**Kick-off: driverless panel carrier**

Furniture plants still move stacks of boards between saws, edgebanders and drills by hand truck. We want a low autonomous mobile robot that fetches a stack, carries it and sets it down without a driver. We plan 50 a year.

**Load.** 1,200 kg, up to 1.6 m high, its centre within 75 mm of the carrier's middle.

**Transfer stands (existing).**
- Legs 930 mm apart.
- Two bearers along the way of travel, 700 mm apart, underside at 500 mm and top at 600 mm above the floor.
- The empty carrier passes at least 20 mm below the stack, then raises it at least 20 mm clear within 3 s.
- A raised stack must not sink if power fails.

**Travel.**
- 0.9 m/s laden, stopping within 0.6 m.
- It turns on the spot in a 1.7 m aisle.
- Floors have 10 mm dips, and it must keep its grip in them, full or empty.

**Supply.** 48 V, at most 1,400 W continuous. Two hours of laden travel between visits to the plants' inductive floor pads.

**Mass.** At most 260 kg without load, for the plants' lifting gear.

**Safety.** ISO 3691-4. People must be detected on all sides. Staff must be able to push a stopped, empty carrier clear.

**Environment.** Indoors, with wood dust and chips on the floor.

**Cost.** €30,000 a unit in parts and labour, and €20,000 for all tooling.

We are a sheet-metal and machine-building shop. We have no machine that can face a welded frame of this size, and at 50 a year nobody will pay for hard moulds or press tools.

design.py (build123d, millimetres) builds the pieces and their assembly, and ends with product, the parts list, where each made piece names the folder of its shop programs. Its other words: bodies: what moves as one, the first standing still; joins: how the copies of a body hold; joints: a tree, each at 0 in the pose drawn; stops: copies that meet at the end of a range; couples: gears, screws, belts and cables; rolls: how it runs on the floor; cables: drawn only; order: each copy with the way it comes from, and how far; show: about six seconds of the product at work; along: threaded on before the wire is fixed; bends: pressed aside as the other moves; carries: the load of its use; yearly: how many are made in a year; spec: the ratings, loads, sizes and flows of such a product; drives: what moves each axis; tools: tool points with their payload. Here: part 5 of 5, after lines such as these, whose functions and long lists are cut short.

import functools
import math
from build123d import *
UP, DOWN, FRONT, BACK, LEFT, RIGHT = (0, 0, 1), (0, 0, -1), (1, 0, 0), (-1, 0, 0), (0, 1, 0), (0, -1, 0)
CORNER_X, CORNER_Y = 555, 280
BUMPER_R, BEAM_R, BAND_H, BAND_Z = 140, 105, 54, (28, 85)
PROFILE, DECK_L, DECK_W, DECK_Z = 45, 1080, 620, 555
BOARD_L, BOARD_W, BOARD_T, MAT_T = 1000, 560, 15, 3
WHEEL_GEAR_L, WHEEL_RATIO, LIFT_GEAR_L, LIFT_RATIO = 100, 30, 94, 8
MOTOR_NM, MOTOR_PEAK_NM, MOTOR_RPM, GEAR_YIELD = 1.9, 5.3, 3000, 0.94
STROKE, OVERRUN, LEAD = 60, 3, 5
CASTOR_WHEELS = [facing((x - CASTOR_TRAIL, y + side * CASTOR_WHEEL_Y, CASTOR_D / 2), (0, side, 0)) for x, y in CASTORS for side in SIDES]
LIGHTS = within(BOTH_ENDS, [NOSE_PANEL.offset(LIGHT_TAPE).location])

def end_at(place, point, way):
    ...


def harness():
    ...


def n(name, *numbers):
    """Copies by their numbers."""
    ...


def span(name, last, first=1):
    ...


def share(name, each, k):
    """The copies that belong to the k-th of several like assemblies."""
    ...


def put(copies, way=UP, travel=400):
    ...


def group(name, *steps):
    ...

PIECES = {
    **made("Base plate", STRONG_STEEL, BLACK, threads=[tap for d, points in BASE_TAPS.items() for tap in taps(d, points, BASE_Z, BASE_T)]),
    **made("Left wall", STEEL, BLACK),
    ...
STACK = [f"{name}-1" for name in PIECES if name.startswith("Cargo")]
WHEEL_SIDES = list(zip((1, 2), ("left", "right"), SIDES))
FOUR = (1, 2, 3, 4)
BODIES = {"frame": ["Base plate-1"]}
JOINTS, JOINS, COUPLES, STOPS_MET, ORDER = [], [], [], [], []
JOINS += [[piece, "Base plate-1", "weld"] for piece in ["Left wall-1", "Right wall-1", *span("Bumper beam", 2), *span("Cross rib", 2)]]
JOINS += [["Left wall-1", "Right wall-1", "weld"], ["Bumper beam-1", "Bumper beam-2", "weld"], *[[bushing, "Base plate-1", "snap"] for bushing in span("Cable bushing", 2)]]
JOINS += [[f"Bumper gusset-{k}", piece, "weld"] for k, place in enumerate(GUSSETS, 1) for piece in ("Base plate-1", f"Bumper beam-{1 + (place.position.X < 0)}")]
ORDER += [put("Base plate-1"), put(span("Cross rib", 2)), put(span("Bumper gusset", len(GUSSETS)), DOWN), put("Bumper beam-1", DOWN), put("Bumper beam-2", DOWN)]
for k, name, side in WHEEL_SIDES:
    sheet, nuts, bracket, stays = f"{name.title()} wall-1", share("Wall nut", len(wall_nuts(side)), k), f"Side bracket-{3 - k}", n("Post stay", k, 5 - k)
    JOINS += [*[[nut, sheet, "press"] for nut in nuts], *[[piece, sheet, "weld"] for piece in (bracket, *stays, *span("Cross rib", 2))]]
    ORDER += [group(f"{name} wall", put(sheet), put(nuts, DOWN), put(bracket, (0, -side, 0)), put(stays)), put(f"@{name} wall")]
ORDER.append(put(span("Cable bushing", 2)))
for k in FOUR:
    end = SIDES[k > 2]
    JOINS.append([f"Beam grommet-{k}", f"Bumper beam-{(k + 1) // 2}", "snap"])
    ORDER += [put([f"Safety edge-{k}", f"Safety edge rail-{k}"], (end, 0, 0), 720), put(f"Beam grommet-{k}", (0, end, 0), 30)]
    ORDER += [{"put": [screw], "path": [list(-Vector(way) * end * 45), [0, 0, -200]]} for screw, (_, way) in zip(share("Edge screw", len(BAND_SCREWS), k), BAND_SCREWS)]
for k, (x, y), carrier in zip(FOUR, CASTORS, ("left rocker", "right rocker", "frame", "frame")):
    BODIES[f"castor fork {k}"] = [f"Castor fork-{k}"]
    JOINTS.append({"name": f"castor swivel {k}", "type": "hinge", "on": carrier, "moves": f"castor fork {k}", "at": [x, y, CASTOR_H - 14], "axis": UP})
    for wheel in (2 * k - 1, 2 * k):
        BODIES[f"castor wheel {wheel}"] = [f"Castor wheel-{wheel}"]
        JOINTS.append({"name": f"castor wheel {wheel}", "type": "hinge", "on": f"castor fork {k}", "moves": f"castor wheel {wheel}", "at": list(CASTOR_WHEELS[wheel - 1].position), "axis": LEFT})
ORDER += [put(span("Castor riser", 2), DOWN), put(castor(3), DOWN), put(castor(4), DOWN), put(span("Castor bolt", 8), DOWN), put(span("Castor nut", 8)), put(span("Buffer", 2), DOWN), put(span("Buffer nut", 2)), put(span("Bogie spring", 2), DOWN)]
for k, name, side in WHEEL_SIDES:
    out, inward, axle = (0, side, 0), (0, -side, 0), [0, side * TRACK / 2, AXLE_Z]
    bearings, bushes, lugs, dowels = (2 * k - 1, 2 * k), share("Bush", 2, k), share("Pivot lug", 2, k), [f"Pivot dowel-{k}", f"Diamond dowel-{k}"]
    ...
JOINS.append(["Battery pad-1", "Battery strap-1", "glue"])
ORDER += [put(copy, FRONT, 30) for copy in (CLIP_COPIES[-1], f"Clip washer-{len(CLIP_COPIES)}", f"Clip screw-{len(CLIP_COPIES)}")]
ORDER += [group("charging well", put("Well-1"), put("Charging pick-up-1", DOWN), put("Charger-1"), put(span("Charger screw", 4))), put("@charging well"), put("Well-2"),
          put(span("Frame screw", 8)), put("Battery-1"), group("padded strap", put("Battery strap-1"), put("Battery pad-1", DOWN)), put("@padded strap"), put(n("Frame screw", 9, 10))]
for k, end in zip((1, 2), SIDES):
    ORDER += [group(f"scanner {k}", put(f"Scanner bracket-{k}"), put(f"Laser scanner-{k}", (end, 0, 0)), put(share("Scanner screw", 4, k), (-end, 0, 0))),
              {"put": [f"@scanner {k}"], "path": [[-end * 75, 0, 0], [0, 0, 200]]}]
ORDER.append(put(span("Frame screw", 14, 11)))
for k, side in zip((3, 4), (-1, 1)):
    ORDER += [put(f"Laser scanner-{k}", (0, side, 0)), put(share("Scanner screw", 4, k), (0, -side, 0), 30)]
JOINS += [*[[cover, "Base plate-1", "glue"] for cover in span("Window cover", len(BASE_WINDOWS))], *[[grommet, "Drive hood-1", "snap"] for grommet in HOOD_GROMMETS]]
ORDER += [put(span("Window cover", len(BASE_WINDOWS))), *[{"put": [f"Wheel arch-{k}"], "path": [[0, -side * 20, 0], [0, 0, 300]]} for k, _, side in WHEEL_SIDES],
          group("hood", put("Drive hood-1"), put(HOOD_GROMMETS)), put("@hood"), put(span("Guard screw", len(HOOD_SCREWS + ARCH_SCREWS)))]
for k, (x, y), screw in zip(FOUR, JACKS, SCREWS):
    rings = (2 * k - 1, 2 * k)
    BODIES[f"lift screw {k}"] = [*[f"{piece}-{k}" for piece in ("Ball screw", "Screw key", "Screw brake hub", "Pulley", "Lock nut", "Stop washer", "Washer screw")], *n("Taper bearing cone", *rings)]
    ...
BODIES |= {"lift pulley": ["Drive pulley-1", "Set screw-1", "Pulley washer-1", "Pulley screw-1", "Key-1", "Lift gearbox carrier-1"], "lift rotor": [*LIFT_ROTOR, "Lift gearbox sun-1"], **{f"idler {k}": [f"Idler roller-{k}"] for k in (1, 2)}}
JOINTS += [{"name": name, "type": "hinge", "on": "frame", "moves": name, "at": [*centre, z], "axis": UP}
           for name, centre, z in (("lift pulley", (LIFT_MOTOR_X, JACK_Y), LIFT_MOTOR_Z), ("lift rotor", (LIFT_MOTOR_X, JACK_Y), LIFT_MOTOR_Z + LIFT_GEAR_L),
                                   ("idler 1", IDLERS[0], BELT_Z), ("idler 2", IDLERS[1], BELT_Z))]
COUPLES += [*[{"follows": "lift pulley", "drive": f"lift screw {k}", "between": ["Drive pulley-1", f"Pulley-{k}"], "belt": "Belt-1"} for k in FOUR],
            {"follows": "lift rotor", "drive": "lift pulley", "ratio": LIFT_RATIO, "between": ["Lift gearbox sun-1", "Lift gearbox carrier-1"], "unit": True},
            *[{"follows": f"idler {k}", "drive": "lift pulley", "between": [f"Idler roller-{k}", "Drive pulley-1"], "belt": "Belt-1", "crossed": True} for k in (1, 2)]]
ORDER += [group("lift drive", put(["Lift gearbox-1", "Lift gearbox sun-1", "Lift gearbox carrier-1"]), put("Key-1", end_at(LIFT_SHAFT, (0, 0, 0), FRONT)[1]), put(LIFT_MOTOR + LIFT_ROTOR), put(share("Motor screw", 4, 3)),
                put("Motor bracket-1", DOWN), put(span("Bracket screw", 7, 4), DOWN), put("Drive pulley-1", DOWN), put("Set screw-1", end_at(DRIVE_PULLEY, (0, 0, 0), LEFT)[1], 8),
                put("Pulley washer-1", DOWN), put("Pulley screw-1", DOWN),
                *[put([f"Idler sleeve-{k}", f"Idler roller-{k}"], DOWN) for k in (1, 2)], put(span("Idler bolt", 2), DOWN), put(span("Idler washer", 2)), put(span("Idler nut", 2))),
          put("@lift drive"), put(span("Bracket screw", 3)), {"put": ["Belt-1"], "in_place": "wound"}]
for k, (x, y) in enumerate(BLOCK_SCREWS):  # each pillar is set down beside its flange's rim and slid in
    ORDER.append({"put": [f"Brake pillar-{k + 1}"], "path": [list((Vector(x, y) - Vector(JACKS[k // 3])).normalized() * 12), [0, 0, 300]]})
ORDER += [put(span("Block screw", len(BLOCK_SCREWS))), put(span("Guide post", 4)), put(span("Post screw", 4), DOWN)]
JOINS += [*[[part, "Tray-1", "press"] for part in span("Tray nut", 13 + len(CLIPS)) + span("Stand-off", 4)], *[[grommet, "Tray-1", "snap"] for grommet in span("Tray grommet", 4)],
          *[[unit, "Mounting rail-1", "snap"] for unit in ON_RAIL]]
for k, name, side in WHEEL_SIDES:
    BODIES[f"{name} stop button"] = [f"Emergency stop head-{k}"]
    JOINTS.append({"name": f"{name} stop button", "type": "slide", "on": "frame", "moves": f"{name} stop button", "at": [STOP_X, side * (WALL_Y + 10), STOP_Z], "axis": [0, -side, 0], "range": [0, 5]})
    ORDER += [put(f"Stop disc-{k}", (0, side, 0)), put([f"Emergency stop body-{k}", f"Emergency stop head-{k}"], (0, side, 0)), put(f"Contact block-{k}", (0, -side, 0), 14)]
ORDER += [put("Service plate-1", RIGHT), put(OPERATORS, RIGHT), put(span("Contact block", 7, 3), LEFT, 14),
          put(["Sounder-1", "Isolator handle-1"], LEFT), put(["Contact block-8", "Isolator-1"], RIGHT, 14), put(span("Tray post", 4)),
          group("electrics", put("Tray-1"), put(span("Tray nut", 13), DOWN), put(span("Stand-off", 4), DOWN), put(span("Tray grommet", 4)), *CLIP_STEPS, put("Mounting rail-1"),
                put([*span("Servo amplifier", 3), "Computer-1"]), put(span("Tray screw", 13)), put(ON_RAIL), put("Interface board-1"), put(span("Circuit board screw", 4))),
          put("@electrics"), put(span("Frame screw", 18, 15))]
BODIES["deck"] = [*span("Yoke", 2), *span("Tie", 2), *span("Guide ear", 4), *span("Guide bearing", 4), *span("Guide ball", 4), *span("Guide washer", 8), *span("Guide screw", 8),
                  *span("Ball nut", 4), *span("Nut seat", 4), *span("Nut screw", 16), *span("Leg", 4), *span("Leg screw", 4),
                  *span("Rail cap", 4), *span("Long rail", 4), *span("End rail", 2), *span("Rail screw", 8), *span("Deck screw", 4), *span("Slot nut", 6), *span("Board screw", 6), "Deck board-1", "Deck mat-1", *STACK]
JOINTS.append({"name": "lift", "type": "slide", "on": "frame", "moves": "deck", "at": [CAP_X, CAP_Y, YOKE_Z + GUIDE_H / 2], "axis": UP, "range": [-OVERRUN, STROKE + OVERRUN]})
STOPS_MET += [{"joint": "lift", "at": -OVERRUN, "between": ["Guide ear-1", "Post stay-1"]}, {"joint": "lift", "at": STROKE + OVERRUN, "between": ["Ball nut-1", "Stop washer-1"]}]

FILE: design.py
JOINS += [*[[tie, yoke, "weld"] for tie in span("Tie", 2) for yoke in span("Yoke", 2)], *[[f"Guide ear-{k}", f"Yoke-{(k + 1) // 2}", "weld"] for k in FOUR],
          *[[f"Signal light-{k}", f"Nose-{k}", "glue"] for k in (1, 2)], *[[f"Rail cap-{k}", f"End rail-{(k + 1) // 2}", "press"] for k in FOUR],
          *[[nut, f"Lid bow-{k}", "press"] for k in (1, 2) for nut in share("Bow nut", 4, k)], ["Deck mat-1", "Deck board-1", "glue"],
          *[[upper, lower, "rests"] for upper, lower in zip(STACK, ["Deck mat-1", *STACK])]]
ORDER += [group("lift frame", put("Yoke-1"), put(span("Tie", 2), BACK), put("Yoke-2", BACK), put(span("Guide ear", 4), DOWN), put(span("Leg", 4)), put(span("Leg screw", 4), DOWN)),
          put(span("Nut seat", 4)), put("@lift frame"), put(span("Nut screw", 16)), *[put([f"Guide bearing-{k}", f"Guide ball-{k}"]) for k in FOUR], put(span("Guide washer", 8)), put(span("Guide screw", 8))]
for shell, glued, way in zip([*span("Corner cover left", 2), *span("Corner cover right", 2), *span("Nose", 2)],
                             [*[[f"Cover rib-{k}", f"Recess cheek-{k}"] for k in FOUR], ["Nose floor-1"], ["Nose floor-2"]], [(1, 1, 0), (-1, -1, 0), (1, -1, 0), (-1, 1, 0), FRONT, BACK]):
    JOINS += [[piece, shell, "glue"] for piece in glued]  # solvent cement
    ORDER += [group(f"glued {shell}", put(shell), *[put(piece, -Vector(way)) for piece in glued]), put(f"@glued {shell}", way)]
ORDER += [put(f"Signal light-{k}", end_at(place, (0, 0, 0), UP)[1], 30) for k, place in enumerate(LIGHTS, 1)]
ORDER += [put("Side cover-1", LEFT), put("Side cover-2", RIGHT), put(span("Cover screw", 14)),
          group("front bow", put("Lid bow-1"), put(span("Bow nut", 4), DOWN), put(span("Limit switch", 2), LEFT), put(span("Switch screw", 4), RIGHT)), put("@front bow"),
          group("rear bow", put("Lid bow-2"), put(span("Bow nut", 8, 5), DOWN)), put("@rear bow"), put(span("Bow screw", 8)),
          put(span("End lid", 2)), put("Middle lid-1"), put(span("Lid screw", 8)), put(span("Post cap", 4))]
for k in FOUR:
    first, second = share("Rail screw", 2, k)
    nuts = [put(n("Slot nut", k - 2, k, k + 2), FRONT)] if k > 2 else []
    ORDER.append(group(f"long rail {k}", put(f"Long rail-{k}"), *nuts, put(first, FRONT), put(second, BACK)))
ORDER += [group("deck frame", put(span("End rail", 2)), put("@long rail 3", LEFT), put("@long rail 4", RIGHT), put("@long rail 1", LEFT), put("@long rail 2", RIGHT),
                put(n("Rail cap", 1, 3), LEFT), put(n("Rail cap", 2, 4), RIGHT), put("Deck board-1"), put(span("Board screw", 6)), put("Deck mat-1")),
          put("@deck frame"), put(span("Deck screw", 4)), *[put(panel) for panel in STACK]]

PAYLOAD_KG = 1200
BELT_YIELD, SCREW_YIELD = 0.95, 0.9
WHEEL_NM, LIFT_N = WHEEL_RATIO * GEAR_YIELD, LIFT_RATIO * GEAR_YIELD * BELT_YIELD * SCREW_YIELD * math.tau / (LEAD / 1000)  # for each N m of the motor

product = {
    "name": "Panel-carrying autonomous mobile robot",
    "yearly": 50,
    "pieces": PIECES,
    "bodies": BODIES,
    "joins": JOINS,
    "joints": JOINTS,
    "stops": STOPS_MET,
    "bends": [[f"Bogie spring-{k}", f"Castor plate-{k}"] for k, _, _ in WHEEL_SIDES],
    "couples": COUPLES,
    "drives": [*[{"joint": f"{name} wheel", "by": [f"Motor stator-{k}", f"Motor rotor-{k}"], "rated": int(MOTOR_NM * WHEEL_NM), "peak": int(MOTOR_PEAK_NM * WHEEL_NM),
                  "speed": MOTOR_RPM * 6 / WHEEL_RATIO, "brake": True} for k, name, _ in WHEEL_SIDES],
               {"joint": "lift", "by": ["Lift motor stator-1", "Lift motor rotor-1"], "rated": int(MOTOR_NM * LIFT_N), "peak": 21000, "speed": int(MOTOR_RPM / 60 / LIFT_RATIO * LEAD), "brake": True}],  # its amplifier keeps the peak within what the belt bears
    "tools": [{"on": "Deck mat-1", "at": [0, 0, DECK_Z + BOARD_T + MAT_T], "payload_kg": PAYLOAD_KG}],
    "rolls": {"along": FRONT, "wheels": [*[[f"{name} wheel", f"Tyre-{k}"] for k, name, _ in WHEEL_SIDES], *[[f"castor wheel {k}", f"Castor wheel-{k}"] for k in range(1, len(CASTOR_WHEELS) + 1)]]},
    "carries": [{"on": ["Deck mat-1"], "newtons": round(PAYLOAD_KG * 9.81)}],
    # Supply rails
    #   48 V, 120 A peak: battery, lockable isolator in the left wall, 80 A breaker, two contactors in series, slow 20 A fuses, three amplifiers (14 A rated, 40 A for 2 s each; two cores of 2.5 mm2).
    #     Contactor 2 closes first; the precharge unit across contactor 1 then fills the amplifiers' capacitors with 5 A at most, before that closes too.
    #   48 V, 10 A: the breaker's tap, ahead of the contactors, to the converter.  48 V, 20 A: pick-up (or 10 A from the service socket), charger, 25 A charge breaker, the pack's charge port.
    #     Pack and charger both lie ahead of the isolator: locked off, the robot is dead on the charging pad too.
    #   24 V, 10 A: converter to safety controller (which feeds scanners and coils), computer, router and the amplifiers' logic and encoders, all switched by the key; and, unswitched, to the interface board.
    #     Its 0 V is bonded to the chassis by the board's plated holes, the tray and its posts; the 48 V floats.
    #   24 V, 2.7 A, safe: from the board through two contacts of the safety controller in series, each on its own cable and each read back, to the six brake outputs.  5 V, 0.5 A: on the board.
    # Drivers and inputs
    #   Lift, left and right motor: amplifiers 1, 2 and 3, orange cables; their encoders: the same amplifiers, green cables. The wheels' encoders also reach the safety controller, yellow cables,
    #     which watches speed and direction and switches the scanners' fields by them. It holds all reversing to 0.5 m/s.
    #   Coding pins let the plugs of scanners, wheel encoders and brakes fit only their own sockets on the safety controller and the board.
    #   Two wheel brakes and four screw brakes: the board, grey cables. The screw brakes open only while the lift moves, and close if its amplifier loses the load.
    #   Four scanners, four bumper edges, both stop buttons and the reset button: safety controller, yellow cables. Stop category 1: the amplifiers ramp down at 1.5 m/s2, or 1.0 in reverse, under that controller's watch;
    #     after 0.8 s, or at once if the ramp fails, it takes away torque and the brakes' supply. Stop buttons and edges also drop both contactors, scanners don't.
    #     The safe supply also holds a second switch on in each wheel brake's return, so that both poles of its coil open.
    #   Brake release, to push the robot clear: a spring-return key switch with two contacts, each on a grey cable of its own. One feeds the two wheel brakes, the other closes their return; neither alone keeps a brake open.
    #     The safety controller reads both circuits at the board, yellow cable, and allows neither torque nor the safe supply while either is closed. The load stays held.
    #     With an empty pack, a lead in the service socket powers it through pack and isolator.
    #   Limit switches (inductive, 4 mm off the tie), the key switch's second contact, both signal lights and the sounder: the board, grey cables.
    #   Computer to board to amplifiers: RS-485; battery and charger to computer: CAN; violet cables.
    #   Ethernet, green cables: the four scanners' contours, by which the computer finds its place, the safety controller, the service socket and the computer, all to the router.
    "cables": harness(),
    "order": ORDER,
    "show": [{"move": {"lift": STROKE}, "seconds": 2.2}, {"move": {"roll": 700}, "seconds": 1.5}, {"move": {"lift": 0}, "seconds": 2.2}, {"move": {"roll": 0}, "seconds": 2.2}],
    "spec": {"size": [2 * (CORNER_X + BUMPER_R), 2 * (CORNER_Y + BUMPER_R), None], "volts": 48, "watts": 1400,
             "grams": 230000},
}
